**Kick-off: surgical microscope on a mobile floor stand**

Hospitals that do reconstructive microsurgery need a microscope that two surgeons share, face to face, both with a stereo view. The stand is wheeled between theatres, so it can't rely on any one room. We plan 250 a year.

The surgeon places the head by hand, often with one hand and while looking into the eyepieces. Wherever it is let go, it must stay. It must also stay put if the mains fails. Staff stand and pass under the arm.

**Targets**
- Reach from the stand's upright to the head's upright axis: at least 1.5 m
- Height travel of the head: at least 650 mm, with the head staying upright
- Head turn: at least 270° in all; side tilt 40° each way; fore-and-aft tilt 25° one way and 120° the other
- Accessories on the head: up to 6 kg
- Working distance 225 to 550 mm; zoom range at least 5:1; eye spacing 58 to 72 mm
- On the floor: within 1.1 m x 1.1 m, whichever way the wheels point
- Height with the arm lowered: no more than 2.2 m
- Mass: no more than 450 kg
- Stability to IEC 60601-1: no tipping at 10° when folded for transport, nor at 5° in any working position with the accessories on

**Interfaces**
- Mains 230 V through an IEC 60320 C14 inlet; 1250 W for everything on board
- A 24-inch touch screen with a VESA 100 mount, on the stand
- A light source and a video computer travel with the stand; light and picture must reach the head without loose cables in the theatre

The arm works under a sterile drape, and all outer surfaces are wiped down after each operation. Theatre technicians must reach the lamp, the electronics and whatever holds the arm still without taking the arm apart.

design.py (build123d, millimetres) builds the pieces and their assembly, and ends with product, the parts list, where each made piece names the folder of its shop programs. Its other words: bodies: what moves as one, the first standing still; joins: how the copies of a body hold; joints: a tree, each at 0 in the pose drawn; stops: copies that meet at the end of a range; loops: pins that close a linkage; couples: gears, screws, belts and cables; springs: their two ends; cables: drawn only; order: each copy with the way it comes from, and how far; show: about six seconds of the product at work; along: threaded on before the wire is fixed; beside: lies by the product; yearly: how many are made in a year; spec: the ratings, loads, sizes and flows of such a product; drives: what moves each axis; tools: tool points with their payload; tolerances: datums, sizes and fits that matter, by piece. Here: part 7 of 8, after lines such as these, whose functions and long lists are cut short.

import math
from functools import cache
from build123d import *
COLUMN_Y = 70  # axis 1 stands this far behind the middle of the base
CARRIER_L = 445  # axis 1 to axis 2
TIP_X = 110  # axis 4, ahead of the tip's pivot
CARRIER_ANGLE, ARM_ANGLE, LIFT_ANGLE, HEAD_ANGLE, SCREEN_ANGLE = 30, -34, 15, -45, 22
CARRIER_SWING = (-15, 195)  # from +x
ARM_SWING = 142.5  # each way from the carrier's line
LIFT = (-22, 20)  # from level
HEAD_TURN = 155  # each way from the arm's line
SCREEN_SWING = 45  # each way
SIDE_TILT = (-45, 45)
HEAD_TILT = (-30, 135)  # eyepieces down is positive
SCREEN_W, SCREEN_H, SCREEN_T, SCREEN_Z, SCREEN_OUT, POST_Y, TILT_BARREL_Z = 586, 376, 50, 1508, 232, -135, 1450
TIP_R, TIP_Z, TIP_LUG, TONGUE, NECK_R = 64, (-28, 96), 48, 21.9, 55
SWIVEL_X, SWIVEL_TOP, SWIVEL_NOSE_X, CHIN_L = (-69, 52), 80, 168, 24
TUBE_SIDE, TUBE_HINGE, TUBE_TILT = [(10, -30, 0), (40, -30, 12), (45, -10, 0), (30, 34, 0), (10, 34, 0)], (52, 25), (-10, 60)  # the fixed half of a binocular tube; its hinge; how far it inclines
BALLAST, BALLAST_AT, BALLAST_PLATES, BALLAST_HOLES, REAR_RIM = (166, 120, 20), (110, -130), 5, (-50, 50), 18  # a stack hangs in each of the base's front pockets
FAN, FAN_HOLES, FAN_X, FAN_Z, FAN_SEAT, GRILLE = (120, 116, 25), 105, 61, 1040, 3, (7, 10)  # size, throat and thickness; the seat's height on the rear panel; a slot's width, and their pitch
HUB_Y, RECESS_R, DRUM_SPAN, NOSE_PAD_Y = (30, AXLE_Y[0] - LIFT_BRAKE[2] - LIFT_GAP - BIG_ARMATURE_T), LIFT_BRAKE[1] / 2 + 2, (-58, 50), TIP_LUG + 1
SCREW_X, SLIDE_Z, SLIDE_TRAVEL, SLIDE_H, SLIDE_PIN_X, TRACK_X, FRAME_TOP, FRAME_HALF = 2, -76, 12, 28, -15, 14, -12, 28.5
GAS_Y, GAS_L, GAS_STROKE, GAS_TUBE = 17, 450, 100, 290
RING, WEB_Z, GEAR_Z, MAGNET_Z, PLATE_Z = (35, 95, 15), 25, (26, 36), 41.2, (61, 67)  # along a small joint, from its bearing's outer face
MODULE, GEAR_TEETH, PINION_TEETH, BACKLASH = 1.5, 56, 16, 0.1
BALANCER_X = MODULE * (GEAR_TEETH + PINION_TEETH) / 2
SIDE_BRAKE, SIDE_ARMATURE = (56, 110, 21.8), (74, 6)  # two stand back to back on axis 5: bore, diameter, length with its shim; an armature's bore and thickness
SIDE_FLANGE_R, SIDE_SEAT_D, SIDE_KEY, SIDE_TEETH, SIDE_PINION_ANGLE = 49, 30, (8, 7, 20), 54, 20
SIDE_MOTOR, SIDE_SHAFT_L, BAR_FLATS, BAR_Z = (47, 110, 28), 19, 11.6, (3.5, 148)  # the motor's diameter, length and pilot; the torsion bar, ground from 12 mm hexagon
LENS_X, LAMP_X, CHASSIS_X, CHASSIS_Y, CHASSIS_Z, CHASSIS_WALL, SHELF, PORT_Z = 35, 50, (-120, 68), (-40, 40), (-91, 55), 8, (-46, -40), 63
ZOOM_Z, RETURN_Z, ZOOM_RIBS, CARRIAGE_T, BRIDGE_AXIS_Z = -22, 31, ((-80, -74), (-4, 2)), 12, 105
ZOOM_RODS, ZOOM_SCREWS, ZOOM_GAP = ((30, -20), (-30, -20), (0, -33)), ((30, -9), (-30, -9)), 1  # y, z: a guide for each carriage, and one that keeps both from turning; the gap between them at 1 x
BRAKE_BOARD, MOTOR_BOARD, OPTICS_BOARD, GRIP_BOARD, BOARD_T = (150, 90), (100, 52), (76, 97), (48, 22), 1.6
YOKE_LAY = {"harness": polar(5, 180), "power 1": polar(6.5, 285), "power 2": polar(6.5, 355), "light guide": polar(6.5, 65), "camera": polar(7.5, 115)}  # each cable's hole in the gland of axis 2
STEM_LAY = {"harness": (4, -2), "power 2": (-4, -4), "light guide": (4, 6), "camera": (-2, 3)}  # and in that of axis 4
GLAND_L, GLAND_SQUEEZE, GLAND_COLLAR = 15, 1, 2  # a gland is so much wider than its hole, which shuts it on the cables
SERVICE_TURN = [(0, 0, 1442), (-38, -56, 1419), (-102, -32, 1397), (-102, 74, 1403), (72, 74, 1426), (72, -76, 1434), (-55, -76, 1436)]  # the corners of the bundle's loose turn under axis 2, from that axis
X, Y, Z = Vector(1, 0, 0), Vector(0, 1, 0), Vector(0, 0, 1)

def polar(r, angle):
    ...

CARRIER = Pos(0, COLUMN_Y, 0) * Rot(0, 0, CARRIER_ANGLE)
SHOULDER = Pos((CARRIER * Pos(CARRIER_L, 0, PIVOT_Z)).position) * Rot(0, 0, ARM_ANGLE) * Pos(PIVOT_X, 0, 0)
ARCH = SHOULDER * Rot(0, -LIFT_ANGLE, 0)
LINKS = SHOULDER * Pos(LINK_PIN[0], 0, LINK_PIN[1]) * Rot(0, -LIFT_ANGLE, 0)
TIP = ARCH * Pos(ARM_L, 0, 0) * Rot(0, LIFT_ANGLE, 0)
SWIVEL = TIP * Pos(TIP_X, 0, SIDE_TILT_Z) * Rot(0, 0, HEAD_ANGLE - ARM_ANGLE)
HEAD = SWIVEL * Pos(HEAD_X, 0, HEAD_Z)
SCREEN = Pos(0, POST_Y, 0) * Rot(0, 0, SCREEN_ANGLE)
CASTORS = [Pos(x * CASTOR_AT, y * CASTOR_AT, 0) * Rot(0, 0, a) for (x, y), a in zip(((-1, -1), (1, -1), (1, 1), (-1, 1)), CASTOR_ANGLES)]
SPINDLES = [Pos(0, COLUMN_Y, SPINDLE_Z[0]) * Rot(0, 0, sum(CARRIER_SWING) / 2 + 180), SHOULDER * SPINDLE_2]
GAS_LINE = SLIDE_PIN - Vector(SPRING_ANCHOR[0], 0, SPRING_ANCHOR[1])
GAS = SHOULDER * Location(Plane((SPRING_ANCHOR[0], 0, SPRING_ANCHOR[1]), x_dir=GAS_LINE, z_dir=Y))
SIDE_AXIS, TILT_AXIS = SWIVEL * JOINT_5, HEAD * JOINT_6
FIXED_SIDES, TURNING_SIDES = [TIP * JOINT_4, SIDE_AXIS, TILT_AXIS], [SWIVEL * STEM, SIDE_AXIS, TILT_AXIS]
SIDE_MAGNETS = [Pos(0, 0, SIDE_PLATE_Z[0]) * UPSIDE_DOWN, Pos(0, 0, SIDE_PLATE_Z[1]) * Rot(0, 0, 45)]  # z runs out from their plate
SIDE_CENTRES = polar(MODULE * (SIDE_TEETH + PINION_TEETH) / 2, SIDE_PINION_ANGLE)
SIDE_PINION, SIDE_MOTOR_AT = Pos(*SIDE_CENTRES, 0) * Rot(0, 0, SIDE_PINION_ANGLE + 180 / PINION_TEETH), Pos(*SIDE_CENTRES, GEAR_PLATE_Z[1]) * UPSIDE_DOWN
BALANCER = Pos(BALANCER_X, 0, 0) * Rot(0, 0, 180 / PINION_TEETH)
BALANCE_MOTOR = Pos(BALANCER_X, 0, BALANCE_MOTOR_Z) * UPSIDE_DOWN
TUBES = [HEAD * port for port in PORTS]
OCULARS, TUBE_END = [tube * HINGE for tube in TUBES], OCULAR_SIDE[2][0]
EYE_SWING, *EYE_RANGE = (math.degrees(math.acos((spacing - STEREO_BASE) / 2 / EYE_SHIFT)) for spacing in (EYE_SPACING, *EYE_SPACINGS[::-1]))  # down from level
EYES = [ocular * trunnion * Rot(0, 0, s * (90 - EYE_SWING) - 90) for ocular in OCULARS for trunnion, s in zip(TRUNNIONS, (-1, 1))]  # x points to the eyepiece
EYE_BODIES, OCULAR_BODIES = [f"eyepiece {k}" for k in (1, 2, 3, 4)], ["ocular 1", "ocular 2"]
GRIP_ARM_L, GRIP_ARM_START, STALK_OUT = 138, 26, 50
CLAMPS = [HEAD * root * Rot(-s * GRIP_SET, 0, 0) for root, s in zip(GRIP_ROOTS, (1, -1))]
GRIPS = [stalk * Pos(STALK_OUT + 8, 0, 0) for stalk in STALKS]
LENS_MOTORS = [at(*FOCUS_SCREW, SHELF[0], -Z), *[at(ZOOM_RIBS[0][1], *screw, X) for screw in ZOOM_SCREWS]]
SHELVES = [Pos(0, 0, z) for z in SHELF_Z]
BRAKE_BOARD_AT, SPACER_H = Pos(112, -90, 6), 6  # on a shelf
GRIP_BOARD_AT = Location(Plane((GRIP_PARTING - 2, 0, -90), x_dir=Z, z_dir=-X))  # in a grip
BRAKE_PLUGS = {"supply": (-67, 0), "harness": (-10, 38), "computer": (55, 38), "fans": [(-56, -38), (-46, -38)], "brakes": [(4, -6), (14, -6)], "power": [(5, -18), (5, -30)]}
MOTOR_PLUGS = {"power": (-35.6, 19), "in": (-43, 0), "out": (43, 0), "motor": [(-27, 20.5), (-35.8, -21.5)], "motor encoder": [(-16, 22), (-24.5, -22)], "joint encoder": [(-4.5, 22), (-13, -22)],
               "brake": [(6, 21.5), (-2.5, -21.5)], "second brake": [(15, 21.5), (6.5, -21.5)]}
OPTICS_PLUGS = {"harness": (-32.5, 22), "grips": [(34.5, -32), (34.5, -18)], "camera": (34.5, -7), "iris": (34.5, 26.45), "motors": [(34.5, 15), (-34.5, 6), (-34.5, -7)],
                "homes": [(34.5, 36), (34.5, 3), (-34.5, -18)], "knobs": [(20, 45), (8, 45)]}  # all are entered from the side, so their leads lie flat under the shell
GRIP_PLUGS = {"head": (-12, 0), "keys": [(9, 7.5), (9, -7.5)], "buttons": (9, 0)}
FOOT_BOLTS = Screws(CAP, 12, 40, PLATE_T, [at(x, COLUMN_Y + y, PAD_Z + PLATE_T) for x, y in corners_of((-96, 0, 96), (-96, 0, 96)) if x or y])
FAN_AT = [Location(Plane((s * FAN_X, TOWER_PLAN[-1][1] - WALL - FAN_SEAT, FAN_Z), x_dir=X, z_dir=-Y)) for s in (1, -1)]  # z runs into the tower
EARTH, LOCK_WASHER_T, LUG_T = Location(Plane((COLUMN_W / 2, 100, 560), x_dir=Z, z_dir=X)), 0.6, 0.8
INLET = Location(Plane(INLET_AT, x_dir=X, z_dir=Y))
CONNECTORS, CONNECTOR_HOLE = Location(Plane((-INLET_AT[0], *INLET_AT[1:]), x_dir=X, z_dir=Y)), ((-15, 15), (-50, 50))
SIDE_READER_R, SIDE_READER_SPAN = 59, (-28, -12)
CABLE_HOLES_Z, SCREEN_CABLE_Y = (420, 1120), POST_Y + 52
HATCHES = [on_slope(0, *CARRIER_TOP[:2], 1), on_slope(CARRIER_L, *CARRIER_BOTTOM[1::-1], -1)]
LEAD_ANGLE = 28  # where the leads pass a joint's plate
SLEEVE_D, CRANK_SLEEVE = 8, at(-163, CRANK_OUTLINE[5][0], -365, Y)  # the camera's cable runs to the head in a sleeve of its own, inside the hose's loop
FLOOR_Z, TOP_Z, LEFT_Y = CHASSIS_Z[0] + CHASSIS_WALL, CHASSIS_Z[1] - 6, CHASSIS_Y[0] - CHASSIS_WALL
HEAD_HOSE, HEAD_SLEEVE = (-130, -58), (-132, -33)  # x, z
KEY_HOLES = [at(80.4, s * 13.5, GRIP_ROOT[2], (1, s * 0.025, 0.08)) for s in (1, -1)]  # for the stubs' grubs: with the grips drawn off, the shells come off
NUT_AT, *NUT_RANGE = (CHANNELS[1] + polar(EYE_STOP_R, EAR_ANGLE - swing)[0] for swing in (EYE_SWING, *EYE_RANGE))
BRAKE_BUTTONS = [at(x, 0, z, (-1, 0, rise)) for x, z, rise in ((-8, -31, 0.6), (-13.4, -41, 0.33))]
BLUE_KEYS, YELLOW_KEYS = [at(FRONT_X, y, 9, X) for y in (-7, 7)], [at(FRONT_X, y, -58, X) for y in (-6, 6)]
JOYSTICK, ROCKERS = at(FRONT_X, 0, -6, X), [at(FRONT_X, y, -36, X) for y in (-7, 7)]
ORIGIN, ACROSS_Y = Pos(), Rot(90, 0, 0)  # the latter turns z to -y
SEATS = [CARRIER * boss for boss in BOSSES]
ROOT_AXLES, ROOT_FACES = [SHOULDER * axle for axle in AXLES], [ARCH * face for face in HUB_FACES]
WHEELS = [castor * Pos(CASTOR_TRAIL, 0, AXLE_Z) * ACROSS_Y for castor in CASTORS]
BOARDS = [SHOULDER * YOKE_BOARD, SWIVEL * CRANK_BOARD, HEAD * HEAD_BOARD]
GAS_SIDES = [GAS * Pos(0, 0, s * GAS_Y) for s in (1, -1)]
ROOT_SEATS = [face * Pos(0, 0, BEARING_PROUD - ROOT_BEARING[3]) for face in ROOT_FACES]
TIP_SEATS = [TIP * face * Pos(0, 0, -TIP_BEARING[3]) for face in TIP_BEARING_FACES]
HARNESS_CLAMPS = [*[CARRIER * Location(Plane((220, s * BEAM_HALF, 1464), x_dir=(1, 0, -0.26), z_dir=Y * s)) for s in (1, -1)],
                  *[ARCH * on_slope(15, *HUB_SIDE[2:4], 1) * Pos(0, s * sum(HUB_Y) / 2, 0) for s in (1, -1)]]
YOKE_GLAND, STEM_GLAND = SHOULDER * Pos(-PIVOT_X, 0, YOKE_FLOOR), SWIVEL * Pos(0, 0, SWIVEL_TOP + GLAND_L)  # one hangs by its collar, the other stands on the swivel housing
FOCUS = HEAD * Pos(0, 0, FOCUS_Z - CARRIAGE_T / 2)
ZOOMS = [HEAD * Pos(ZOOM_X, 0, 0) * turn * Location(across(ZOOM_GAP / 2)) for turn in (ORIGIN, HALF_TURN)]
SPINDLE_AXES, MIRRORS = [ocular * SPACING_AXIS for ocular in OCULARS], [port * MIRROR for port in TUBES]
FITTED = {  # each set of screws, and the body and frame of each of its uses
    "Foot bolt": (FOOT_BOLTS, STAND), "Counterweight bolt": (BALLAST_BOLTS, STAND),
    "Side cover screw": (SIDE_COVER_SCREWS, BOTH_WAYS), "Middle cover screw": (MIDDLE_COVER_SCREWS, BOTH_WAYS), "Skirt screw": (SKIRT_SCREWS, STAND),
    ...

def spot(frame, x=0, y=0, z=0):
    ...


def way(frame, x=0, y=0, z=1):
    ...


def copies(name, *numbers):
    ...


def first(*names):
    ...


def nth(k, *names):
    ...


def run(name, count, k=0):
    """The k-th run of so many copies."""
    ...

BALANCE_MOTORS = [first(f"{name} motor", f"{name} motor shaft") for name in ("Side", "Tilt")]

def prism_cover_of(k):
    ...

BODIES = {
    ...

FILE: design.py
    "side pinion": first("Side pinion", "Side motor shaft"), "tilt pinion": first("Pinion", "Spring collar", "Collar pin"), "tilt driver": first("Spring driver", "Driver bearing inner ring", "Tilt motor shaft"),
    "focus carriage": first("Focus carriage", "Focus lens", "Guide bush"), "focus screw": first("Focus screw"),
    **{f"zoom carriage {k}": nth(k, "Zoom carriage") + nth(k + 1, "Guide bush") + run("Zoom lens", 2, k - 1) for k in (1, 2)}, **{f"zoom screw {k}": nth(k, "Zoom screw") for k in (1, 2)},
}
for name, (screws, uses) in FITTED.items():
    for k, (body, frame) in enumerate(uses):
        BODIES[body] += run(name, len(screws.places), k)


def joined(how, pieces, hosts):
    return [[piece, hosts[k * len(hosts) // len(pieces)], how] for k, piece in enumerate(pieces)]


JOINS = [
    *joined("snap", run("Link circlip", 4), first("Shoulder pin", "Tip pin")), *joined("snap", run("Spring circlip", 3), first("Load pin", "Spring pin", "Spring pin")), ["Load pin-1", "Yoke-1", "press"],
    *joined("snap", run("Hub circlip", 2), run("Spindle", 2)),
    *joined("weld", first("Column foot", "Column head"), first("Column tube")), *joined("weld", run("Rail foot", 2), first("Rail")),
    *joined("press", run("Large stop pin", 2), run("Spindle", 2)), ["Mount stop pin-1", "Mount socket-1", "press"],
    *joined("press", run("Collar dowel", 2), first("Column head")), *joined("press", run("Joint dowel", 12), first("Swivel housing", "Swivel link", "Tilt housing", "Swivel link", "Swivel housing", "Swivel housing")),
    *joined("press", run("Bearing cup", 4), first("Carrier")), *joined("press", run("Root bearing outer ring", 2) + run("Frame dowel", 4) + run("Tip axle", 2), first("Arch")),
    *joined("press", run("Tip bearing outer ring", 2), first("Tip housing")), *joined("press", run("Link bush", 4), run("Levelling link", 2)),
    *joined("press", run("Small stop pin", 3), first("Brake flange", "Side shaft", "Joint gear")), ["Pinion bush-1", "Tilt housing-1", "press"],
    *joined("press", run("Gear bearing outer ring", 2) + run("Gear bearing inner ring", 2), first("Gear plate", "Side gear")),
    *joined("snap", first("Side hub circlip", "Gear circlip"), first("Side shaft", "Side gear")), ["Side encoder ring-1", "Side hub-1", "glue"],
    *joined("snap", run("Column grommet", 2), first("Column tube")), *joined("snap", run("Shelf grommet", 3), run("Shelf", 3)), ["Cable clamp-1", "Tower cap-1", "snap"], ["Sleeve grommet-1", "Crank-1", "snap"],
    *joined("glue", run("Harness clamp", 4), first("Carrier", "Arch")), *joined("press", first("Yoke cable gland", "Stem cable gland"), first("Yoke", "Stem")),
    ["Mains plug-1", "Mains inlet-1", "snap"], *joined("snap", run("Hatch cap", 2), first("Carrier top cover", "Carrier bottom cover")), *joined("press", first("Cable bush", "Spring sleeve"), first("Joint plate")),
    *joined("press", first("Driver bearing inner ring", "Collar pin", "Collar pin"), first("Spring driver", "Pinion", "Spring collar")),
    *joined("press", first("Focus rod", "Focus guide rod") + run("Zoom rod", 3) + run("Bridge dowel", 2), first("Chassis")), *joined("press", run("Guide bush", 3), ["Focus carriage-1", *run("Zoom carriage", 2)]),
    *joined("glue", run("Prism", 2) + first("Folding prism") + run("Fixed zoom lens", 4) + run("Relay lens", 2) + run("Home switch", 3), first("Chassis")), ["Objective lens-1", "Objective ring-1", "glue"], ["Focus lens-1", "Focus carriage-1", "glue"],
    *joined("glue", run("Zoom lens", 4), run("Zoom carriage", 2)), *joined("glue", first("Beam splitter") + run("Relay lens", 2, 1), first("Bridge")), *joined("glue", run("Rhomboid prism", 4), run("Prism housing", 4)),
    *joined("glue", run("Tube lens", 4), run("Binocular body", 2)), *joined("glue", run("Fixed mirror", 2) + run("Hinge mirror", 2), run("Binocular body", 2) + run("Mirror carrier", 2)),
    *joined("press", run("Mirror pivot", 2), run("Binocular body", 2)), *joined("press", run("Tube hinge pin", 4), run("Ocular body", 2)), *joined("press", run("Mirror drive pin", 2), run("Ocular body", 2)),
    *joined("press", run("Spacing axle", 2), run("Spacing spindle", 2)), *joined("press", run("Spacing knob", 4), run("Spacing axle", 2)),
    *joined("press", run("Spacing stop pin", 4), [prism_cover_of(k) for k in (1, 2, 3, 4)]),
    *joined("snap", run("Bridge plug", 4), first("Bridge")), *joined("snap", run("Shell plug", 2), first("Right shell", "Left front shell")), *joined("snap", first("Zoom knob", "Light knob"), first("Right shell")),
    ["Head window-1", "Right shell-1", "glue"], ["Connector panel-1", "Rear panel-1", "snap"],
    *joined("weld", run("Stalk plate", 2), run("Stalk", 2)), *joined("press", run("Stalk", 2), run("Grip", 2)), *joined("snap", run("Brake button", 4), run("Grip", 2)),
    *[join for name, count in (("Blue key", 4), ("Yellow key", 4), ("Rocker", 4), ("Joystick", 2)) for join in joined("snap", run(name, count), run("Grip front", 2))],
]


def hinge(name, fixed, moving, frame, axis, swing=None, pose=0, **more):
    joint = {"name": name, "type": "hinge", "on": fixed, "moves": moving, "at": spot(frame), "axis": way(frame, *axis), **more}
    return joint | ({"range": [end - pose for end in swing]} if swing else {})


def slide(name, fixed, moving, frame, axis, travel, **more):
    return {"name": name, "type": "slide", "on": fixed, "moves": moving, "at": spot(frame), "axis": way(frame, *axis), "range": list(travel), **more}


def either_way(travel):
    return -travel, travel


def brake(size, k):
    return nth(k, f"{size} magnet", f"{size} armature")


FOCUS_TRAVEL, ZOOM_TRAVEL = (SHELF[0] - FLOOR_Z - CARRIAGE_T) / 2, (ZOOM_RIBS[1][0] - ZOOM_RIBS[0][1] - ZOOM_GAP) / 2 - CARRIAGE_T
GEAR_RATIO, SIDE_RATIO, MESH_EFFICIENCY = GEAR_TEETH / PINION_TEETH, SIDE_TEETH / PINION_TEETH, 0.97
# Lift: with 0 to 6 kg on the head the level arm weighs 405 to 470 N m; the springs match that with their pin 73 to 85 from the pivot.
# The load pin weighs the springs' force also while the brakes are shut, and the lift stays locked if it is 5 % low. Should a spring empty while the arm is free,
# 235 N m are left for the two brakes, which hold 340; pin and lift encoder both see it, and the brakes shut in 30 ms, after a drop of 10 mm.
# Side tilt: the hanging weight asks up to 64 N m. Two brakes hold 100 on the joint's own shaft, so gears and torsion bar carry it only while the axis is free.
# The motor then follows the joint's encoder and keeps the bar twisted by what that angle asks: 2 degrees and 200 MPa at most. The bar is taken as rigid here
# Head tilt: the brake holds 15 N m of at most 12, and the motor winds the spring likewise, by 3.4 N m and 9 degrees at most.
# Neither motor has a brake, and both gearboxes turn backward: a head that is forced round against its brake only spins them.
TILT_WIND = max(HEAD_TILT) * GEAR_RATIO + 9
# Each magnet holds its armature fast without current; the armature is drawn lifted off by the brake's gap
JOINTS = [
    hinge("carrier swing", "stand", "carrier", SEATS[0], Z, CARRIER_SWING, CARRIER_ANGLE, holds_by=brake("Large", 1)),
    hinge("arm swing", "carrier", "shoulder", SEATS[1], -Z, either_way(ARM_SWING), ARM_ANGLE - CARRIER_ANGLE, holds_by=brake("Large", 2)),
    hinge("lift", "shoulder", "arch", ARCH, -Y, LIFT, LIFT_ANGLE, holds_by=brake("Lift", 1)),
    hinge("tip level", "arch", "tip", TIP, Y, LIFT, LIFT_ANGLE), hinge("link swing", "shoulder", "links", LINKS, -Y, LIFT, LIFT_ANGLE),
    hinge("head rotation", "tip", "swivel", FIXED_SIDES[0], Z, either_way(HEAD_TURN), HEAD_ANGLE - ARM_ANGLE, holds_by=brake("Small", 1)),
    hinge("side tilt", "swivel", "crank", SIDE_AXIS, Z, SIDE_TILT, holds_by=brake("Side", 1)),
    hinge("head tilt", "crank", "head", TILT_AXIS, -Z, HEAD_TILT, holds_by=brake("Small", 2)),
    slide("lift balance", "arch", "lift slide", ARCH * Pos(SCREW_X, 0, SLIDE_Z), Z, either_way(SLIDE_TRAVEL)), hinge("lift screw", "arch", "lift screw", ARCH * Pos(SCREW_X, 0, FRAME_TOP), Z),
    *[hinge(f"gas spring swing {k}", "shoulder", f"gas tube {k}", frame, Z) for k, frame in enumerate(GAS_SIDES, 1)],
    *[slide(f"gas spring stroke {k}", f"gas tube {k}", f"gas rod {k}", frame * Pos(GAS_TUBE, 0, 0), X, (GAS_L - GAS_STROKE - GAS_LINE.length, GAS_L - GAS_LINE.length)) for k, frame in enumerate(GAS_SIDES, 1)],
    hinge("side pinion", "swivel", "side pinion", SIDE_AXIS * SIDE_MOTOR_AT, -Z), hinge("tilt pinion", "crank", "tilt pinion", TILT_AXIS * Pos(BALANCER_X, 0, WEB_Z), Z),
    hinge("tilt balance", "crank", "tilt driver", TILT_AXIS * BALANCE_MOTOR, -Z, either_way(TILT_WIND)),
    slide("focus", "head", "focus carriage", FOCUS * Pos(LENS_X, 0, 0), Z, either_way(FOCUS_TRAVEL)), hinge("focus screw", "head", "focus screw", HEAD * LENS_MOTORS[0], -Z),
    *[slide(f"zoom {k}", "head", f"zoom carriage {k}", frame * Pos(0, ZOOM_Z, 0), Z, (-ZOOM_TRAVEL - ZOOM_GAP, ZOOM_TRAVEL), after={f"zoom {3 - k}": ZOOM_TRAVEL}) for k, frame in enumerate(ZOOMS, 1)],
    *[hinge(f"zoom screw {k}", "head", f"zoom screw {k}", HEAD * LENS_MOTORS[k], Z) for k in (1, 2)],
    *[hinge(f"tube tilt {k}", "head", f"ocular {k}", frame, -Y, TUBE_TILT, holds_by=[f"Hinge O-ring-{2 * k}", f"Ocular body-{k}"]) for k, frame in enumerate(OCULARS, 1)],
    *[hinge(f"mirror {k}", "head", f"mirror {k}", frame, -Y, [end / 2 for end in TUBE_TILT]) for k, frame in enumerate(MIRRORS, 1)],
    *[slide(f"eye spacing {k}", f"ocular {k}", f"right nut {k}", axis * Pos(0, 0, NUT_AT), Z, [end - NUT_AT for end in NUT_RANGE]) for k, axis in enumerate(SPINDLE_AXES, 1)],
    *[hinge(f"spacing knob {k}", f"ocular {k}", f"spacing spindle {k}", axis, Z) for k, axis in enumerate(SPINDLE_AXES, 1)],
    *[slide(f"left nut {k}", f"ocular {k}", f"left nut {k}", axis * Pos(0, 0, -NUT_AT), Z, [NUT_AT - end for end in NUT_RANGE[::-1]]) for k, axis in enumerate(SPINDLE_AXES, 1)],
    *[hinge(f"eyepiece swing {k}", f"ocular {(k + 1) // 2}", body, frame, -Z * (-1) ** k, EYE_RANGE, EYE_SWING) for k, (body, frame) in enumerate(zip(EYE_BODIES, EYES), 1)],
    hinge("screen swivel", "stand", "knuckle", SCREEN * Pos(0, 0, 1395), Z, either_way(SCREEN_SWING), SCREEN_ANGLE, holds_by=first("Mount socket", "Mount knuckle")),
    hinge("screen tilt", "knuckle", "screen", SCREEN * Pos(0, 0, TILT_BARREL_Z), -X, (0, 15), holds_by=first("Mount knuckle", "Mount bracket")),
    *[hinge(f"castor swivel {k}", "stand", f"castor {k}", castor * Pos(0, 0, 125), Z) for k, castor in enumerate(CASTORS, 1)],
    *[hinge(f"wheels {k}", f"castor {k}", f"wheels {k}", wheels, Z) for k, wheels in enumerate(WHEELS, 1)],
]
STOPS = [{"joint": joint["name"], "at": end, "between": pair} for name, pair in {
    "carrier swing": ["Large stop pin-1", "Carrier-1"], "arm swing": ["Large stop pin-2", "Carrier-1"], "lift": ["Shoulder pin-1", "Arch-1"], "head rotation": ["Small stop pin-1", "Tip housing-1"],
    "side tilt": ["Small stop pin-2", "Swivel housing-1"], "head tilt": ["Small stop pin-3", "Tilt housing-1"], "lift balance": first("Balance slide", "Balance frame"),
    "screen swivel": first("Mount stop pin", "Mount knuckle"), "focus": first("Focus carriage", "Chassis"),
    **{f"tube tilt {k}": nth(k, "Mirror drive pin", "Binocular body") for k in (1, 2)},
    **{f"eye spacing {k}": [f"Spacing stop pin-{2 * k}", f"Ocular body-{k}"] for k in (1, 2)}}.items() for joint in JOINTS if joint["name"] == name for end in joint["range"]]
STOPS += [{"joint": f"zoom {k}", "at": end, "between": [f"Zoom carriage-{k}", other]} for k in (1, 2) for end, other in ((ZOOM_TRAVEL, "Chassis-1"), (-ZOOM_TRAVEL - ZOOM_GAP, f"Zoom carriage-{3 - k}"))]


def put(direction, travel, *names):
    """A Vector is a direction on the stand."""
    return [{"put": list(names), "from": way(ORIGIN, *direction) if isinstance(direction, Vector) else list(direction), "travel": travel}]


def one_by_one(frame, axis, travel, *names):
    return [step for name in names for step in put(way(frame, *axis), travel, name)]


def round_corner(frame, moves, *names):
    return [{"put": list(names), "path": [way(frame, *move) for move in moves]}]


def aside(name, first_copy, *steps):
    """A group, built on its first copy."""
    return [{"group": name, "steps": [{"put": first_copy.split(", ")}] + [step for some in steps for step in some]}]


def screwed(name, k=0, travel=60, then=None):
    """One use of a set of screws, each along its own axis; then is a further move, out of a narrow place."""
    screws, uses = FITTED[name]
    ways = {}
    for copy, place in zip(run(name, len(screws.places), k), screws.places):
        ways.setdefault(tuple(round(v, 4) + 0.0 for v in way(uses[k][1] * place)), []).append(copy)
    if then:
        return [{"put": names, "path": [[v * (screws.length + 10) for v in out], then]} for out, names in ways.items()]
    return [step for out, names in ways.items() for step in put(out, screws.length + travel, *names)]


def spindle_steps(k):
    frame = SPINDLES[k - 1]
    return aside(f"spindle {k}", f"Spindle-{k}", one_by_one(frame, Z, 170, f"Large stop pin-{k}", f"Bearing cone-{2 * k - 1}"), one_by_one(frame, X, 60, f"Key-{k}"))


def big_brake_steps(k):
    frame = SPINDLES[k - 1]
    return (one_by_one(frame, Z, 120, f"Bearing cone-{2 * k}", f"Lock nut-{k}", f"Large shim-{k}", f"Large magnet-{k}") + screwed("Large magnet screw", k - 1)
            + aside(f"hub {k}", f"Brake hub-{k}", one_by_one(frame, -Z, 40, f"Large armature-{k}"), screwed("Large armature screw", k - 1))
            + one_by_one(frame, Z, 60, f"@hub {k}", f"Hub circlip-{k}"))


def axle_steps(k):
    """The magnet has come in with the arm, clinging to its armature."""
    frame = ROOT_AXLES[k - 1]
    reader = (one_by_one(frame, -Z, 60, "Encoder reader-1") + screwed("Reader screw")) * (k == 2)
    axle = aside(f"axle {k}", f"Root axle-{k}", one_by_one(frame, -Z, 60, f"Lift shim-{k}", f"Bearing shim-{k}"), reader)
    return axle + one_by_one(frame, Z, 80, f"@axle {k}") + screwed("Axle screw", k - 1) + screwed("Lift magnet screw", k - 1)


def ring_steps(k):
    return put(way(FIXED_SIDES[k - 1], *-Z), 40, *nth(k, "Roller ring outer", "Roller ring inner")) + screwed("Outer ring screw", k - 1)


def disc_steps(k, disc):
    """Of the first or the second small brake."""
    frame, joint = TURNING_SIDES[2 * k - 2], 2 * k - 1
    return (aside(f"disc {k}", disc, one_by_one(frame, Z, 30, f"Small stop pin-{joint}")) + one_by_one(frame, Z, 130, f"@disc {k}") + screwed("Inner ring screw", joint - 1, 100)
            + one_by_one(frame, Z, 130, f"Small armature-{k}") + screwed("Small armature screw", k - 1, 100))


def tilt_steps(frame=TILT_AXIS):
    motor = aside("sleeve", "Spring sleeve-1", put(way(frame), 30, *BALANCE_MOTORS[1]), screwed("Balance motor screw", 0, 40),
                  aside("driver", "Spring driver-1", put(way(frame), 20, *first("Driver bearing inner ring", "Driver bearing outer ring"))),
                  one_by_one(frame, -Z, 50, "@driver"), screwed("Driver grub", 0, 20))
    plate = aside("tilt plate", "Joint plate-1", one_by_one(frame, Z, 20, "Cable bush-1"), one_by_one(frame, -Z, 40, "Small shim-2", "Small magnet-2"),
                  aside("encoder", "Joint encoder-1, Encoder hub-1", one_by_one(frame, Z, 20, "Friction pad-1")),
                  one_by_one(frame, -Z, 40, "@encoder"), screwed("Small magnet screw", 1), screwed("Encoder screw"), motor, one_by_one(frame, Z, 30, "@sleeve"))
    pinion = aside("pinion", "Pinion-1", one_by_one(frame, Z, 60, "Spring collar-1"), one_by_one(frame * BALANCER, Y, 40, "Collar pin-1"))
    return disc_steps(2, "Joint gear-1") + pinion + one_by_one(frame, Z, 130, "@pinion", "Tilt spring-1") + plate + one_by_one(frame, Z, 130, "@tilt plate") + screwed("Plate screw", 1, 100)

def side_steps(frame=SIDE_AXIS):
    shaft = aside("side shaft", "Side shaft-1", one_by_one(frame, Z, 150, "Small stop pin-2", "Torsion bar-1"), screwed("Shaft grub", 0, 10), one_by_one(frame, X, 20, "Side key-1"),
                  one_by_one(frame, Z, 130, "Side armature-1"), screwed("Side armature screw"))
    magnets = [one_by_one(frame * magnet, Z, 30, f"Side shim-{k}", f"Side magnet-{k}") + screwed("Side magnet screw", k - 1) for k, magnet in enumerate(SIDE_MAGNETS, 1)]
    hub = aside("side hub", "Side hub-1", one_by_one(frame, Z, 20, "Side encoder ring-1"), one_by_one(frame, -Z, 40, "Side armature-2"), screwed("Side armature screw", 1))
    motor = aside("side motor", ", ".join(BALANCE_MOTORS[0]), one_by_one(frame, -Z, 30, "Side pinion-1"), screwed("Pinion grub", 0, 10))
    drive = aside("side drive", "Gear plate-1", *[put(way(frame), 40, *nth(k, "Gear bearing inner ring", "Gear bearing outer ring")) for k in (1, 2)], motor, one_by_one(frame, Z, 40, "@side motor"),
                  screwed("Side motor screw"), one_by_one(frame, -Z, 50, "Side gear-1", "Side encoder reader-1"), one_by_one(frame, Z, 20, "Gear circlip-1"), screwed("Side reader screw"))
    return (shaft + one_by_one(frame, Z, 150, "@side shaft") + screwed("Inner ring screw", 1, 130) + aside("side brakes", "Side plate-1", *magnets) + one_by_one(frame, Z, 130, "@side brakes")
            + screwed("Side plate screw", 0, 80) + hub + one_by_one(frame, Z, 100, "@side hub", "Side hub circlip-1") + drive + one_by_one(frame, Z, 80, "@side drive")
            + screwed("Gear plate screw") + screwed("Gear grub", 0, 10))


def board_steps(k, aside_by=None):
    """The board on the shoulder is slid in between the cheeks; its screws go straight through the other cheek."""
    frame, name = BOARDS[k - 1], "Motor board" if k < 3 else "Optics board"
    pieces = [run("Board spacer", 4, k), [f"{name}-{k if k < 3 else 1}"]]
    steps = [step for copies_ in pieces for step in (round_corner(frame, [(0, 0, 3), aside_by], *copies_) if aside_by else put(way(frame), 80, *copies_))]
    return steps + screwed(f"{name} screw", k - 1 if k < 3 else 0, 180 if aside_by else 70)


def eye_steps(k):
    frame = EYES[k - 1]
    cover = aside(f"prism cover {k}", prism_cover_of(k), one_by_one(frame, -Z, 30, f"Spacing stop pin-{k}", f"Trunnion O-ring-{k}"))
    return (aside(f"prisms {k}", f"Prism housing-{k}", one_by_one(frame, -Z, 30, f"Rhomboid prism-{k}"), cover, one_by_one(frame, -Z, 20, f"@prism cover {k}"), screwed("Prism cover screw", k - 1, 30),
                  one_by_one(frame, Z, 30, f"Eyepiece-{k}"), screwed("Eyepiece grub", k - 1, 10)) + one_by_one(frame, Z, 30, f"@prisms {k}"))


def tube_steps(k):
    frame, pair = TUBES[k - 1], lambda name: run(name, 2, k - 1)
    (ring_1, ring_2), (pin_1, pin_2), (knob_1, knob_2) = pair("Hinge O-ring"), pair("Tube hinge pin"), pair("Spacing knob")
    spindle = aside(f"spacing {k}", f"Spacing spindle-{k}", one_by_one(frame, Y, 20, f"Right-hand nut-{k}"), one_by_one(frame, -Y, 20, f"Left-hand nut-{k}"))
    ocular = aside(f"ocular {k}", f"Ocular body-{k}", spindle, one_by_one(frame, -X, 110, f"@spacing {k}"), one_by_one(frame, Y, 80, f"Spacing axle-{k}", knob_1), one_by_one(frame, -Y, 20, knob_2),
                   eye_steps(2 * k - 1), eye_steps(2 * k), screwed("Prism housing screw", k - 1, 30))
    mirror_ = aside(f"mirror {k}", f"Mirror carrier-{k}", one_by_one(MIRRORS[k - 1], X, 30, f"Hinge mirror-{k}"))
    body = aside(f"tube {k}", f"Binocular body-{k}", put(way(frame, *-X), 40, *pair("Tube lens")), mirror_, one_by_one(MIRRORS[k - 1], Z, 70, f"Fixed mirror-{k}", f"@mirror {k}"),
                 one_by_one(frame, Y, 60, f"Mirror pivot-{k}", ring_1), one_by_one(frame, -Y, 10, ring_2), ocular, one_by_one(frame, X, 90, f"@ocular {k}"),
                 one_by_one(frame, Y, 20, pin_1, f"Mirror drive pin-{k}"), one_by_one(frame, -Y, 20, pin_2))
    return one_by_one(frame, X, 30, f"Port ring-{k}") + screwed("Port ring screw", k - 1) + body + one_by_one(frame, X, 30, f"@tube {k}") + screwed("Port grub", k - 1)


def grip_steps(k):
    frame, root = GRIPS[k - 1], CLAMPS[k - 1]
    keys = [copy for name in ("Blue key", "Yellow key", "Rocker") for copy in run(name, 2, k - 1)]
    front = aside(f"grip front {k}", f"Grip front-{k}", put(way(frame, *X), 20, *keys, f"Joystick-{k}"), one_by_one(frame, -X, 20, f"Grip board-{k}"), screwed("Grip board screw", k - 1))
    stalk = aside(f"stalk {k}", f"Stalk-{k}", one_by_one(frame, X, 20, f"Stalk plate-{k}")) + one_by_one(frame, X, 100, f"@stalk {k}")
    grip = aside(f"grip {k}", f"Grip-{k}", stalk, *[put(way(frame * place), 20, button) for place, button in zip(BRAKE_BUTTONS, run("Brake button", 2, k - 1))], front,
                 one_by_one(frame, X, 20, f"@grip front {k}"), screwed("Grip screw", k - 1, 30), screwed("Stalk screw", k - 1, 30))
    return (one_by_one(root, X, 40, f"Grip arm-{k}") + one_by_one(root, -Z, 20, f"Wing knob-{k}") + grip + one_by_one(frame, X, 40, f"@grip {k}") + screwed("Stalk grub", k - 1, 10))


HEAD_STEPS = aside(
    "head", "Chassis-1",
    aside("focus", "Focus carriage-1", one_by_one(HEAD, Z, 30, "Focus lens-1", "Guide bush-1")),
    *[aside(f"zoom {k}", f"Zoom carriage-{k}", put(way(ZOOMS[k - 1]), 30, *run("Zoom lens", 2, k - 1), f"Guide bush-{k + 1}")) for k in (1, 2)],
    put(way(HEAD, *X), 80, *run("Fixed zoom lens", 2), "Home switch-2"), put(way(HEAD, *-X), 60, *run("Fixed zoom lens", 2, 1), *run("Relay lens", 2)), one_by_one(HEAD, -Z, 80, "Home switch-1"),
    one_by_one(HEAD, Y, 100, "@focus", "@zoom 1", "Prism-1"), round_corner(HEAD, [(-22, 0, 0), (0, 100, 0)], "@zoom 2"),
    put(way(HEAD, *-Z), 100, *first("Focus rod", "Focus guide rod")), put(way(HEAD, *-X), 130, *run("Zoom rod", 3)), one_by_one(HEAD, Y, 100, "Folding prism-1"), one_by_one(HEAD, -X, 130, "Home switch-3"),
    round_corner(HEAD, [(0, 0, 42), (0, 60, 0)], "Lens motor-1", "Focus screw-1"), *[put(way(HEAD, *-X), 130, f"Lens motor-{k + 1}", f"Zoom screw-{k}") for k in (1, 2)],
    screwed("Lens motor grub"), screwed("Far motor grub"),
    one_by_one(HEAD, Y, 100, "Prism-2", "Camera-1", "Illuminator-1"), screwed("Camera screw"), screwed("Illuminator screw"),
    board_steps(3), aside("objective", "Objective ring-1", one_by_one(HEAD, Z, 40, "Objective lens-1")), one_by_one(HEAD, -Z, 30, "@objective"), screwed("Objective screw"),
    aside("right shell", "Right shell-1", put(way(HEAD, *Y), 20, "Zoom knob-1", "Light knob-1")), one_by_one(HEAD, Y, 80, "@right shell"), screwed("Right shell screw"),
    put(way(HEAD), 20, *run("Bridge dowel", 2)), aside("bridge", "Bridge-1", put(way(HEAD, *-Z), 20, *run("Relay lens", 2, 1))), one_by_one(HEAD, Z, 30, "@bridge"),
    one_by_one(HEAD, Y, 100, "Beam splitter-1"), screwed("Bridge screw", 0, 80), put(way(HEAD), 20, *run("Bridge plug", 4)),
    one_by_one(HEAD, Y, 30, "Bridge lid-1"), screwed("Bridge lid screw"),
    aside("tilt housing", "Tilt housing-1", ring_steps(3), one_by_one(TILT_AXIS, Z, 60, "Pinion bush-1")), one_by_one(HEAD, -Y, 40, "@tilt housing"), tilt_steps(),
    one_by_one(HEAD, -Y, 30, "Friction knob-1"), one_by_one(HEAD, -Y, 130, "Tilt nose-1"), screwed("Tilt nose screw"),
    put(way(SWIVEL, *-X), 20, *run("Joint dowel", 2, 2)), one_by_one(SWIVEL, -X, 60, "Crank-1"), screwed("Tilt bolt"),
    aside("swivel link", "Swivel link-1", put(way(SWIVEL, *-X), 20, *run("Joint dowel", 2, 1)), put(way(SIDE_AXIS), 20, *run("Joint dowel", 2, 3))),
    one_by_one(SWIVEL, X, 200, "@swivel link"), screwed("Crank bolt"), board_steps(2),
    one_by_one(SWIVEL, Y, 12, "Sleeve grommet-1"), one_by_one(SWIVEL, -X, 30, "Crank lid-1"), screwed("Crank lid screw"),
    one_by_one(HEAD, -X, 170, "Left shell-1"), screwed("Left shell screw"), one_by_one(HEAD, X, 110, "Left front shell-1"), screwed("Front shell screw"), one_by_one(HEAD, -Z, 20, "Head window-1"),
    *[one_by_one(root, X, 60, f"Grip stub-{k}") for k, root in enumerate(CLAMPS, 1)], screwed("Stub grub", 0, 20), *[one_by_one(HEAD * hole, Z, 20, f"Shell plug-{k}") for k, hole in enumerate(KEY_HOLES, 1)],
    aside("swivel housing", "Swivel housing-1", ring_steps(2), put(way(SIDE_AXIS), 100, *run("Joint dowel", 4, 2))), one_by_one(SWIVEL, X, 200, "@swivel housing"), side_steps(),
    put(Z, 20, *run("Joint dowel", 2)), one_by_one(SWIVEL, Z, 30, "Stem-1"), screwed("Stem screw"), one_by_one(SWIVEL, X, 80, "Neck cover-1"), one_by_one(SWIVEL, -X, 80, "Neck cover-2"),
    screwed("Neck screw", 0), screwed("Neck screw", 1), one_by_one(SWIVEL, X, 130, "Swivel nose-1"), screwed("Swivel nose screw"))
BALANCE_STEPS = aside(
    "balance", "Balance frame-1", one_by_one(ARCH, -X, 50, "Balance slide-1"), one_by_one(ARCH, Z, 40, "Thrust bearing-1"),
    aside("lift motor", "Motor plate-1", put(way(ARCH), 30, "Lift motor-1", "Lift motor shaft-1"), screwed("Lift motor screw"), one_by_one(ARCH, -Z, 30, "Thrust bearing-2", "Lead screw-1"), screwed("Lead screw grub")),
    one_by_one(ARCH, Z, 110, "@lift motor"), screwed("Motor plate screw", 0, 100))
TIP_STEPS = aside(
    "tip", "Tip housing-1", one_by_one(TIP, Y, 100, "Tip spacer-1"), *[put(way(seat), 20, *nth(k, "Tip bearing inner ring", "Tip bearing outer ring")) for k, seat in enumerate(TIP_SEATS, 1)], ring_steps(1),
    *[aside(f"link {k}", f"Levelling link-{k}", put(way(LINKS, *Y), 20, *run("Link bush", 2, k - 1))) for k in (1, 2)],
    aside("links", "@link 1", put(way(LINKS, *-Y), 20, *run("Link stay", 2)), one_by_one(LINKS, -Y, 20, "@link 2"), screwed("Stay screw")),
    one_by_one(TIP, -X, 80, "@links"), one_by_one(TIP, Y, 80, "Tip pin-1", "Link circlip-4"), one_by_one(TIP, -Y, 40, "Link circlip-3"))
ARM_STEPS = aside(
    "arm", "Arch-1", *[put(way(seat), 50, *nth(k, "Root bearing inner ring", "Root bearing outer ring")) for k, seat in enumerate(ROOT_SEATS, 1)],
    BALANCE_STEPS, one_by_one(ARCH, -X, 200, "@balance"), put(way(ARCH, *Y), 70, *run("Frame dowel", 2)), put(way(ARCH, *-Y), 70, *run("Frame dowel", 2, 1)), screwed("Frame screw"),
    one_by_one(ARCH, -Y, 50, "Encoder ring-1"), screwed("Encoder ring screw"),
    *[put(way(GAS, *-X), 100, *nth(k, "Gas spring tube", "Gas spring rod")) for k in (1, 2)], one_by_one(ARCH, Y, 110, "Spring pin-1", "Spring circlip-3"), one_by_one(ARCH, -Y, 70, "Spring circlip-2"),
    *[one_by_one(face, Z, 50, f"Lift armature-{k}") + screwed("Lift armature screw", k - 1) + one_by_one(face, Z, 50, f"Lift magnet-{k}") for k, face in enumerate(ROOT_FACES, 1)],
    TIP_STEPS, one_by_one(ARCH, Z, 300, "@tip"), one_by_one(ARCH, Y, 40, "Tip axle-1"), one_by_one(ARCH, -Y, 40, "Tip axle-2"), screwed("Tip axle screw", 0), screwed("Tip axle screw", 1))
ORDER = [
    {"put": ["Base-1"]},
    *aside("column", "Column tube-1", put(-Z, 30, "Column foot-1"), put(Z, 30, "Column head-1")), *put(Z, 60, "@column"),
    *[step for k, bolt in enumerate(FOOT_BOLTS.places, 1) for step in round_corner(ORIGIN, [(0, 0, 60), (2 * bolt.position.X, 2 * (bolt.position.Y - COLUMN_Y), 0)], f"Foot bolt-{k}")],
    *put(X, 20, "Earth lock washer-1"), *put(X, 20, "Earth lug-1"), *screwed("Earth screw"),
    *[step for k, s in ((1, 1), (2, -1)) for step in round_corner(ORIGIN, [(0, 0, 60), (s * 300, 0, 0)], f"Base side cover-{k}") + round_corner(ORIGIN, [(0, 0, 60), (0, -s * 500, 0)], f"Base middle cover-{k}")
      + screwed("Side cover screw", k - 1, 120) + screwed("Middle cover screw", k - 1, 120)],
    *[step for k in range(BALLAST_PLATES) for step in put(-Z, 120, *run("Counterweight", 2, k))], *screwed("Counterweight bolt"),
    *put(-Z, 220, "Skirt-1"), *put(-Z, 20, *run("Skirt washer", 4)), *screwed("Skirt screw"),
    *[step for k in (1, 2, 3, 4) for step in put(-Z, 160, *nth(k, "Castor stem", "Castor hood", "Castor wheels"), *run("Castor cap", 2, k - 1), *copies("Castor pedal", k - 2) * (k > 2))],
    *aside("supply shelf", "Shelf-1", put(Z, 40, "Power supply-1"), screwed("Supply screw"), put(Z, 40, *run("Board spacer", 4)), put(Z, 40, "Brake board-1"), screwed("Brake board screw")),
    *put(-Y, 200, "@supply shelf", "Shelf-2", "Shelf-3"), *screwed("Shelf screw", 0, 200), *screwed("Shelf screw", 1, 200), *screwed("Shelf screw", 2, 200),
    *put(-Y, 20, *run("Column grommet", 2)), *put(Z, 20, *run("Shelf grommet", 3)),
    *put(-Y, 200, "Light source-1"), *screwed("Unit screw", 1), *put(-Y, 200, "Computer-1"), *screwed("Unit screw", 0),
    *put(X, 80, "Vent strip-1"), *aside("hook", "Cable hook-1", put(X, 30, "Hook nut-1")),
    *aside("left vent", "Vent strip-2", put(-X, 30, "@hook"), put(X, 30, "Hook nut-2")), *put(-X, 80, "@left vent"),
    *[step for k in range(3) for step in screwed("Vent screw", k)],
    *put(-Y, 250, "Lower panel-1", "Upper panel-1"), *screwed("Lower panel screw"), *screwed("Upper panel screw"),
    *aside("rear", "Rear panel-1", *[put(-Y, 40, *nth(k, "Fan frame", "Fan rotor")) + screwed("Fan screw", k - 1) for k in (1, 2)]),
    *put(Y, 250, "@rear"), *screwed("Rear panel screw"), *put(Y, 50, "Mains inlet-1", "Connector panel-1"), *screwed("Inlet screw"), *put(Y, 50, "Mains plug-1"),
    *aside("rail", "Rail-1", put(Z, 40, *run("Rail foot", 2))), *put(Z, 200, "@rail", "Screen post-1"), *screwed("Rail screw", 0), *screwed("Rail screw", 1), *screwed("Post screw", 0, 130),
    *aside("collar", "Collar-1", spindle_steps(1), put(Z, 60, "@spindle 1"), screwed("Spindle bolt", 0)), *put(Z, 20, *run("Collar dowel", 2)), *put(Z, 160, "@collar"), *screwed("Collar bolt", 0, 150),
    *put(Z, 250, "Tower cap-1"), *screwed("Tower cap screw", 0, 200), *put(Z, 20, "Cable clamp-1"),
    *aside("carrier", "Carrier-1", put(-Z, 40, *copies("Bearing cup", 1, 4)), put(Z, 60, *copies("Bearing cup", 2, 3)), spindle_steps(2), put(Z, 170, "@spindle 2"), big_brake_steps(2),
           *[put(way(HARNESS_CLAMPS[k - 1]), 20, f"Harness clamp-{k}") for k in (1, 2)], put(-Z, 200, "Carrier bottom cover-1"), screwed("Bottom cover screw"), put(way(CARRIER * HATCHES[1]), 20, "Hatch cap-2")),
    *put(Z, 170, "@carrier"), *big_brake_steps(1), *put(Z, 200, "Carrier top cover-1"), *screwed("Top cover screw"), *put(way(CARRIER * HATCHES[0]), 20, "Hatch cap-1"),
    *aside("yoke", "Yoke-1", board_steps(1, (0, -150, 0))),
    *put(Z, 60, "@yoke"), *screwed("Spindle bolt", 1, 250), *ARM_STEPS, *one_by_one(ARCH, (1, 0, 0.36), 600, "@arm"),
    *axle_steps(1), *axle_steps(2),
    # With the stop still out, the bare arm is raised to 27 degrees, where the gas springs are at their free length, and their pin slips in. A hoist then draws
    # the arm down for the shoulder pin. Until the head hangs on it, and whenever it is taken off, the arm rests on its upper stop with both brakes shut.
    *one_by_one(SHOULDER, -Y, 200, "Load pin-1"), *one_by_one(SHOULDER, Y, 100, "Spring circlip-1"),
    *one_by_one(SHOULDER, Y, 200, "Shoulder pin-1", "Link circlip-2"), *one_by_one(SHOULDER, -Y, 100, "Link circlip-1"),
    *round_corner(SHOULDER, [(0, 0, 28), (-130, 0, 0), (0, 0, -80)], "Yoke cable gland-1"),
    *put(way(HARNESS_CLAMPS[2]), 40, *run("Harness clamp", 2, 1)), *one_by_one(ARCH, Z, 200, "Arch roof-1"), *screwed("Roof screw", 0, 110),
    *one_by_one(SHOULDER, Y, 130, "Left hood-1"), *screwed("Left hood screw"), *one_by_one(SHOULDER, -Y, 130, "Right hood-1"), *screwed("Right hood screw"),
    *HEAD_STEPS, *put(-Z, 40, "@head"), *disc_steps(1, "Brake flange-1"), *aside("brake plate", "Brake plate-1", one_by_one(ORIGIN, -Z, 30, "Small shim-1", "Small magnet-1"), screwed("Small magnet screw", 0)),
    *put(Z, 100, "@brake plate"), *screwed("Plate screw", 0, 80), *put(Z, 220, "Stem cable gland-1"), *put(Z, 30, "Tip cap-1"), *screwed("Tip cap screw"), *one_by_one(TIP, X, 30, "Small knob-1"),
    *tube_steps(1), *tube_steps(2), *grip_steps(1), *grip_steps(2),
    *put(Z, 60, "Mount socket-1"), *put(Z, 60, "Mount stop pin-1"), *put(Z, 60, *first("Mount knuckle", "Mount bracket")), *screwed("Mount screw", 0, 10),
    *put(way(SCREEN, *-Y), 60, "Screen-1", "Screen glass-1"), *screwed("VESA screw", 0, 10),
    *put(Z, 100, "Foot panel-1"),
]


def leg(body, frame, *corners, heading=Vector()):
    return [(body, Vector(spot(frame, *corner)), Vector(way(frame, *heading))) for corner in corners]


def course(corners, reach):
    """Straight runs from corner to corner, each rounded over this reach. A point that has its heading already is passed as it is."""
    runs = [b - a for (_, a, _), (_, b, _) in zip(corners, corners[1:])]
    room = lambda k: runs[k].length * (0.9 if k in (0, len(runs) - 1) or corners[k][2].length or corners[k + 1][2].length else 0.47)
    points = [(*corners[0][:2], runs[0].normalized())]
    for k, (body, corner, heading) in enumerate(corners[1:-1]):
        cut, come, go = min(reach, room(k), room(k + 1)), runs[k].normalized(), runs[k + 1].normalized()
        points += [(body, corner, heading)] if heading.length else [(body, corner - come * cut, come), (body, corner + go * cut, go)]
    return points + [(*corners[-1][:2], runs[-1].normalized())]


def cable(d, *legs, finish="black rubber", bend=4):
    """Its corners are rounded over so many diameters."""
    points = course([corner for part in legs for corner in part], bend * d)
    return {"d": d, "finish": finish, "through": [[body, [round(v, 2) for v in place], [round(v, 4) for v in heading]] for body, place, heading in points]}


def in_bundle(middle, frame, offset):
    """The bends of one cable in a loose bundle, as wide as the corners allow. It starts at this offset from the middle, and keeps its place untwisted."""
    points, aside, result = course(middle, math.inf), Vector(way(frame, *offset, 0)), []
    for (_, _, come), (body, place, go) in zip(points, points[1:-1]):
        aside -= (come + go) * (aside.dot(go) / (1 + come.dot(go)))
        result.append((body, place + aside, go))
    return result


def in_tower(*corners):
    return leg("stand", ORIGIN, *corners)


def up_column(x, y, z):
    """In at one of the column's holes, and up through axis 1."""
    return in_tower((x, -40, z), (x, COLUMN_Y + y, z), (x, COLUMN_Y + y, 1512))


def along_carrier(name, s, z=0, y=0):
    """On one side of the beam, through its clamp, once round the loose turn under brake 2, and up the spindle through the yoke's gland."""
    beside_beam = lambda y, z: leg("carrier", CARRIER, (90, s * 78 + y, 1498 + z), (320, s * 78 + y, 1438 + z))
    middle, hole = leg("shoulder", YOKE_GLAND, (0, 0, 0)) + leg("carrier", CARRIER * Pos(CARRIER_L, 0, 0), *SERVICE_TURN) + beside_beam(0, 0)[1:], YOKE_LAY[name]
    return beside_beam(y, z) + back(in_bundle(middle, YOKE_GLAND, hole)) + leg("shoulder", YOKE_GLAND, (*hole, 0), heading=Z) + leg("shoulder", YOKE_GLAND, (*hole, 31))


def along_arch(s, z=0):
    """Round the brake, through a clamp on the hub wall, in under a link, and along the arch's floor to the hose."""
    y, floor = s * sum(HUB_Y) / 2, ((300, 90), (400, 109), (540, 121), (680, 114), (840, 110))
    return leg("arch", ARCH, (-122, s * 52, 48 + z), (-62, s * (52 - z / 2), 118 + z / 2), (-20, y, 136 + z / 2), (80, y, 127 + z / 2), (190 - z, y, 88 + z / 2), (212 - z, s * 16, 82 + z / 2),
               *[(x, s * 16, height + z) for x, height in floor])


def tip_loop():
    return leg("arch", ARCH, (905, 0, 171)) + leg("tip", TIP, (-58, 0, 284), (TIP_X, 0, 284), (TIP_X, 0, TIP_Z[1]))


def in_tip_hose(frame, offset):
    return back(in_bundle(back(tip_loop()), frame, offset))


def swivel_loop(z, y=0):
    return leg("swivel", SWIVEL, (22 + y, 104 + y, 38 + z)) + leg("crank", SWIVEL, (-143 - y, 104 + y, 4 + z), (-143 - y, 0, 9 + z))


def head_loop(y):
    """It swings out to the right, and is long enough for the head to look upward."""
    return leg("crank", SWIVEL, (-143, 92 + y, -365), (-232, 84 + y, -396)) + leg("head", HEAD, (-256, y, HEAD_HOSE[1]))


def sleeve_loop():
    x, y, z = CRANK_SLEEVE.position
    return leg("crank", SWIVEL, (x, y - 8, z), (x, 66, z), (-215, 62, -385)) + leg("head", HEAD, (-240, 0, HEAD_SLEEVE[1]), (HEAD_SLEEVE[0] + 8, 0, HEAD_SLEEVE[1]))


def down_stem(name, y, z):
    """Straight through the stem's gland, and out over the brake; the light guide bends widest."""
    hole, drop = STEM_LAY[name], 21 if name == "light guide" else 14
    return leg("swivel", STEM_GLAND, (*hole, 4 - GLAND_L), heading=-Z) + leg("swivel", SWIVEL, (*hole, SWIVEL_TOP - drop), (22 + y, 46, 44 + z / 4))


def on_board(k, plug, rise=12):
    """From a plug on a motor board."""
    return leg(("shoulder", "crank")[k], BOARDS[k], (*plug, BOARD_T), (*plug, BOARD_T + rise))


def in_head(*corners):
    return leg("head", HEAD, *corners)


def off_edge(plug, out):
    """From a plug on the optics board, flat out over its edge."""
    (x, y), z = plug, BOARD_T + 3
    end = (x, y + out) if plug in OPTICS_PLUGS["knobs"] else (x + math.copysign(out, x), y)
    return leg("head", BOARDS[2], (x, y, z), (*end, z))


def on_brake_board(plug, rise=40):
    return leg("stand", SHELVES[0] * BRAKE_BOARD_AT, (*plug, BOARD_T), (*plug, rise))


def back(part):
    return [(body, place, -heading) for body, place, heading in reversed(part)]


def joint_leads(k, approach, ends):
    """From channel k of motor board 2 to a balanced joint: ends has the last way of each plug's lead."""
    return [cable(3.5 if name == "motor" else 2.5, on_board(1, MOTOR_PLUGS[name][k - 1], 18 + 2 * j), *approach(j), end) for j, (name, end) in enumerate(ends.items())]


def side_lead_ends():
    """Over the magnets to both brakes and the reader, and past the gear plate to the motor."""
    on_axis, rim = lambda *corners: leg("swivel", SIDE_AXIS, *corners), SIDE_BRAKE[1] / 2
    ends = {"brake": on_axis((55, -32, 78), (64, -3, 76), (64, -3, 56), (*polar(rim, -3), 56)), "second brake": on_axis((*polar(rim + 10, -45), 76), (*polar(rim, -45), 74)),
            "joint encoder": on_axis((47, -45, 106), (*polar(SIDE_READER_R, SIDE_READER_SPAN[0] - 5.8), 106))}
    for j, name in enumerate(("motor", "motor encoder")):
        ends[name] = on_axis((34 - 4 * j, -52, 105), (22 - 4 * j, -47, 119), (34 - 4 * j, -26, 140), (SIDE_CENTRES[0], -20, 200 + 6 * j), (SIDE_CENTRES[0], SIDE_CENTRES[1] - SIDE_MOTOR[0] / 2 + 0.2, 212 + 6 * j))
    return ends


def tilt_lead_ends():
    turned_frame, x = TILT_AXIS * Rot(0, 0, LEAD_ANGLE), BALANCER_X
    ends = {"brake": leg("crank", turned_frame, (42, 1.5, 80), (42, 1.5, 52), (37.5, 1.5, 50)), "joint encoder": leg("crank", turned_frame, (42, -1.5, 80), (42, -1.5, 58.5), (36, 0, 58.5), (16.5, 0, 58.5))}
    return ends | {name: leg("crank", TILT_AXIS, (x - 20, 27, 112), (x - 18, 20, 146 + 4 * j), (x - 12, 14.7, 156 + 4 * j)) for j, name in enumerate(("motor", "motor encoder"))}


def grip_lead(k):
    """Under the upper prism, up into the grips' block, and out through stub, arm and stalk."""
    return cable(3, off_edge(OPTICS_PLUGS["grips"][k], 20), in_head((20, 34, 14 - 4 * k), (43, 3 - 6 * k, 14 - 4 * k)), leg("head", CLAMPS[k], (-35, 0, 0), (GRIP_ARM_START + GRIP_ARM_L, 0, 0)),
                 leg("head", GRIPS[k], (28, 0, 0), (28, 10, -14), (20, 6, -60)), leg("head", GRIPS[k] * GRIP_BOARD_AT, (*GRIP_PLUGS["head"], 12), (*GRIP_PLUGS["head"], BOARD_T)))


def key_leads(frame):
    """Two more go to each green button's second pole."""
    leads, switches = [], [*BLUE_KEYS, JOYSTICK, *ROCKERS, *YELLOW_KEYS, *BRAKE_BUTTONS]
    for place, (x, y), pole in [(place, GRIP_PLUGS["keys"][place.position.Y < 0], 0) for place in switches] + [(place, GRIP_PLUGS["buttons"], 1.5) for place in BRAKE_BUTTONS]:
        s = math.copysign(1, place.position.Y or 1)
        past_boss = [(28, 11 * s, -28), (28, 11 * s, -11)] if place.position.Z > -20 else []
        for terminal, finish in ((-1.5, "black rubber"), (1.5, "red rubber")):
            plug = leg("head", frame * GRIP_BOARD_AT, (x + terminal, y, BOARD_T), (x + terminal, y, 8))
            leads.append(cable(0.9, plug, leg("head", frame, *past_boss), leg("head", frame * place, (terminal, pole, -14), (terminal, pole, -7)), finish=finish))
    return leads


def to_crank(name, y, z):
    """Loose through the arch's hose and down axis 4, and through the second hose into the crank."""
    return in_tip_hose(STEM_GLAND, STEM_LAY[name]) + down_stem(name, y, z) + swivel_loop(z) + leg("crank", SWIVEL, (-143, -97, 40 + z))


def fan_lead(k):
    """Up behind the shelves, with slack to lift the rear panel off."""
    return cable(3, on_brake_board(BRAKE_PLUGS["fans"][k], 60 + 5 * k), in_tower((165 + 6 * k, 30, 420), (165 + 6 * k, 60, 880), (100, 168 + 5 * k, 930)), leg("stand", FAN_AT[k], (0, -90, 12), (0, -FAN[0] / 2, 12)))


HOSE, EARTH_WIRE = "#8d9094 rubber", "#b7c021 rubber"
# Supply rails. Mains, 230 V 5.4 A: inlet with switch and fuse -> power supply, computer, light source, each by three cores; earth and equipotential pin also go to the stud on the column.
# 24 V 20.8 A: power supply -> brake board; 17.8 A at most are drawn. The computer feeds the screen. The brake board's fused branches:
#   fans, 0.7 A (fuse 2 A); logic, 0.9 A (2 A): the harness, looped through both motor boards to the optics board, with the bus, the enable core and the four upper coils' cores;
#   and behind the relay: brakes 1 and 2, 2 A (3 A); motor board 1, 4.8 A (7.5 A), and motor board 2, 9.4 A (10 A), each by its own pair of 1.5 mm2.
# 5 V 0.1 A: a regulator on each board, for its controller, the encoders, the load pin, the knobs and the grips' boards.
# Brake board: one switch and one 48 V clamp for each axis's coils. Motor board 1: lift balance motor with its encoder, lift encoder, load pin, both lift brakes, brake 4.
# Motor board 2: side and tilt motors with their encoders, the joints' encoders, both brakes of axis 5, and brake 6.
# Optics board: three lens motors with encoders and home switches, the iris, two knobs, the camera's supply, and the two grip boards, which read the keys.
# The camera's signal goes to the computer by a coaxial cable. The computer dims and shuts the lamp by a serial lead, on the word of knob, keys, screen or foot panel.
# The green buttons are the stop: their second poles feed the enable core. Let go, the coils' switches open at once and every brake shuts, whatever the controller does;
# the balance motors hold the head for 0.3 s more, and then the relay cuts them too.
# Air comes in by the strips' slots, and two fans blow 160 m3/h out through the rear panel, behind the lamp: 700 W warm it by 13 K.
# What crosses an upright axis is made for torsion, 180 degrees a metre each way: robot cable and robot coax in PUR, and a light guide of loose fibres in a braided sheath
# Axis 2 twists the whole length from the carrier's clamps, round the service turn and up the spindle, to the yoke's gland
# Axis 4 twists the whole length from the clamps at the arch's root, along the arch, through the hose loop and down the stem, to the stem's gland
# Between clamp and gland the cables are untied and free to roll; they are laid without twist with the joint in the middle of its range.
LOW_WAY, HIGH_WAY = CABLE_HOLES_Z
BESIDE_BUNDLE = (-10, 0)  # the lead of brake 4 does not turn, and lies at the hose's wall
CABLES = [
    cable(8, leg("stand", INLET, (0, 11, 48), (0, 11, 110)), in_tower((590, 380, 470), (720, 500, 220), (940, 600, 4), (1010, 400, 4), (1150, 400, 4), (1385, 630, 4), (1500, 520, 4), (1740, 680, 4)), bend=25),
    cable(6, in_tower((96, 164, 606), (100, 110, 606), (100, 30, 412), (70, -26, 398), (50, -28, 348), (12.5, -28, 348))),
    cable(6, in_tower((98, 164, 630), (104, 100, 630), (120, 30, 720), (120, -22, 720))), cable(6, in_tower((88, 164, 636), (88, 120, 636), (134, 40, 1004), (134, -22, 1004))),
    cable(3, in_tower((84, 164, 618), (84, 120, 618)), leg("stand", EARTH, (40, 0, 2.6), (18, 0, 2.6)), finish=EARTH_WIRE),
    cable(3, leg("stand", CONNECTORS, (0, 38, -26), (0, 38, -38)), in_tower((-60, 154, 600), (90, 154, 600)), leg("stand", EARTH, (36, 0, 3), (18, 0, 2.6)), finish=EARTH_WIRE),
    cable(8, leg("stand", CONNECTORS, (0, -10, -26), (0, -10, -70)), in_tower((-100, 30, 740), (-100, -22, 740))), cable(4, in_tower((-150, -22, 830), (-150, 14, 830), (-150, 14, 1010), (-150, -22, 1010))),
    cable(7, in_tower((12.5, -90, 362)), back(on_brake_board(BRAKE_PLUGS["supply"], 26))),
    cable(5, in_tower((150, -22, 715), (150, 30, 715), (150, 30, 420)), back(on_brake_board(BRAKE_PLUGS["computer"], 70))),
    fan_lead(0), fan_lead(1),
    cable(7, in_tower((95, -22, 840), (95, 20, 840), (95, 20, 1140), (0, SCREEN_CABLE_Y, 1170), (0, SCREEN_CABLE_Y, 1370)), leg("screen", SCREEN, (90, 0, 1430), (90, SCREEN_T + 30 - SCREEN_OUT, 1430))),
    cable(3, on_brake_board(BRAKE_PLUGS["brakes"][0], 72), up_column(-2.5, 0, LOW_WAY - 7.5), leg("carrier", CARRIER, (-80, 0, 1496), (-84, 0, 1440), (-67.5, 0, 1440))),
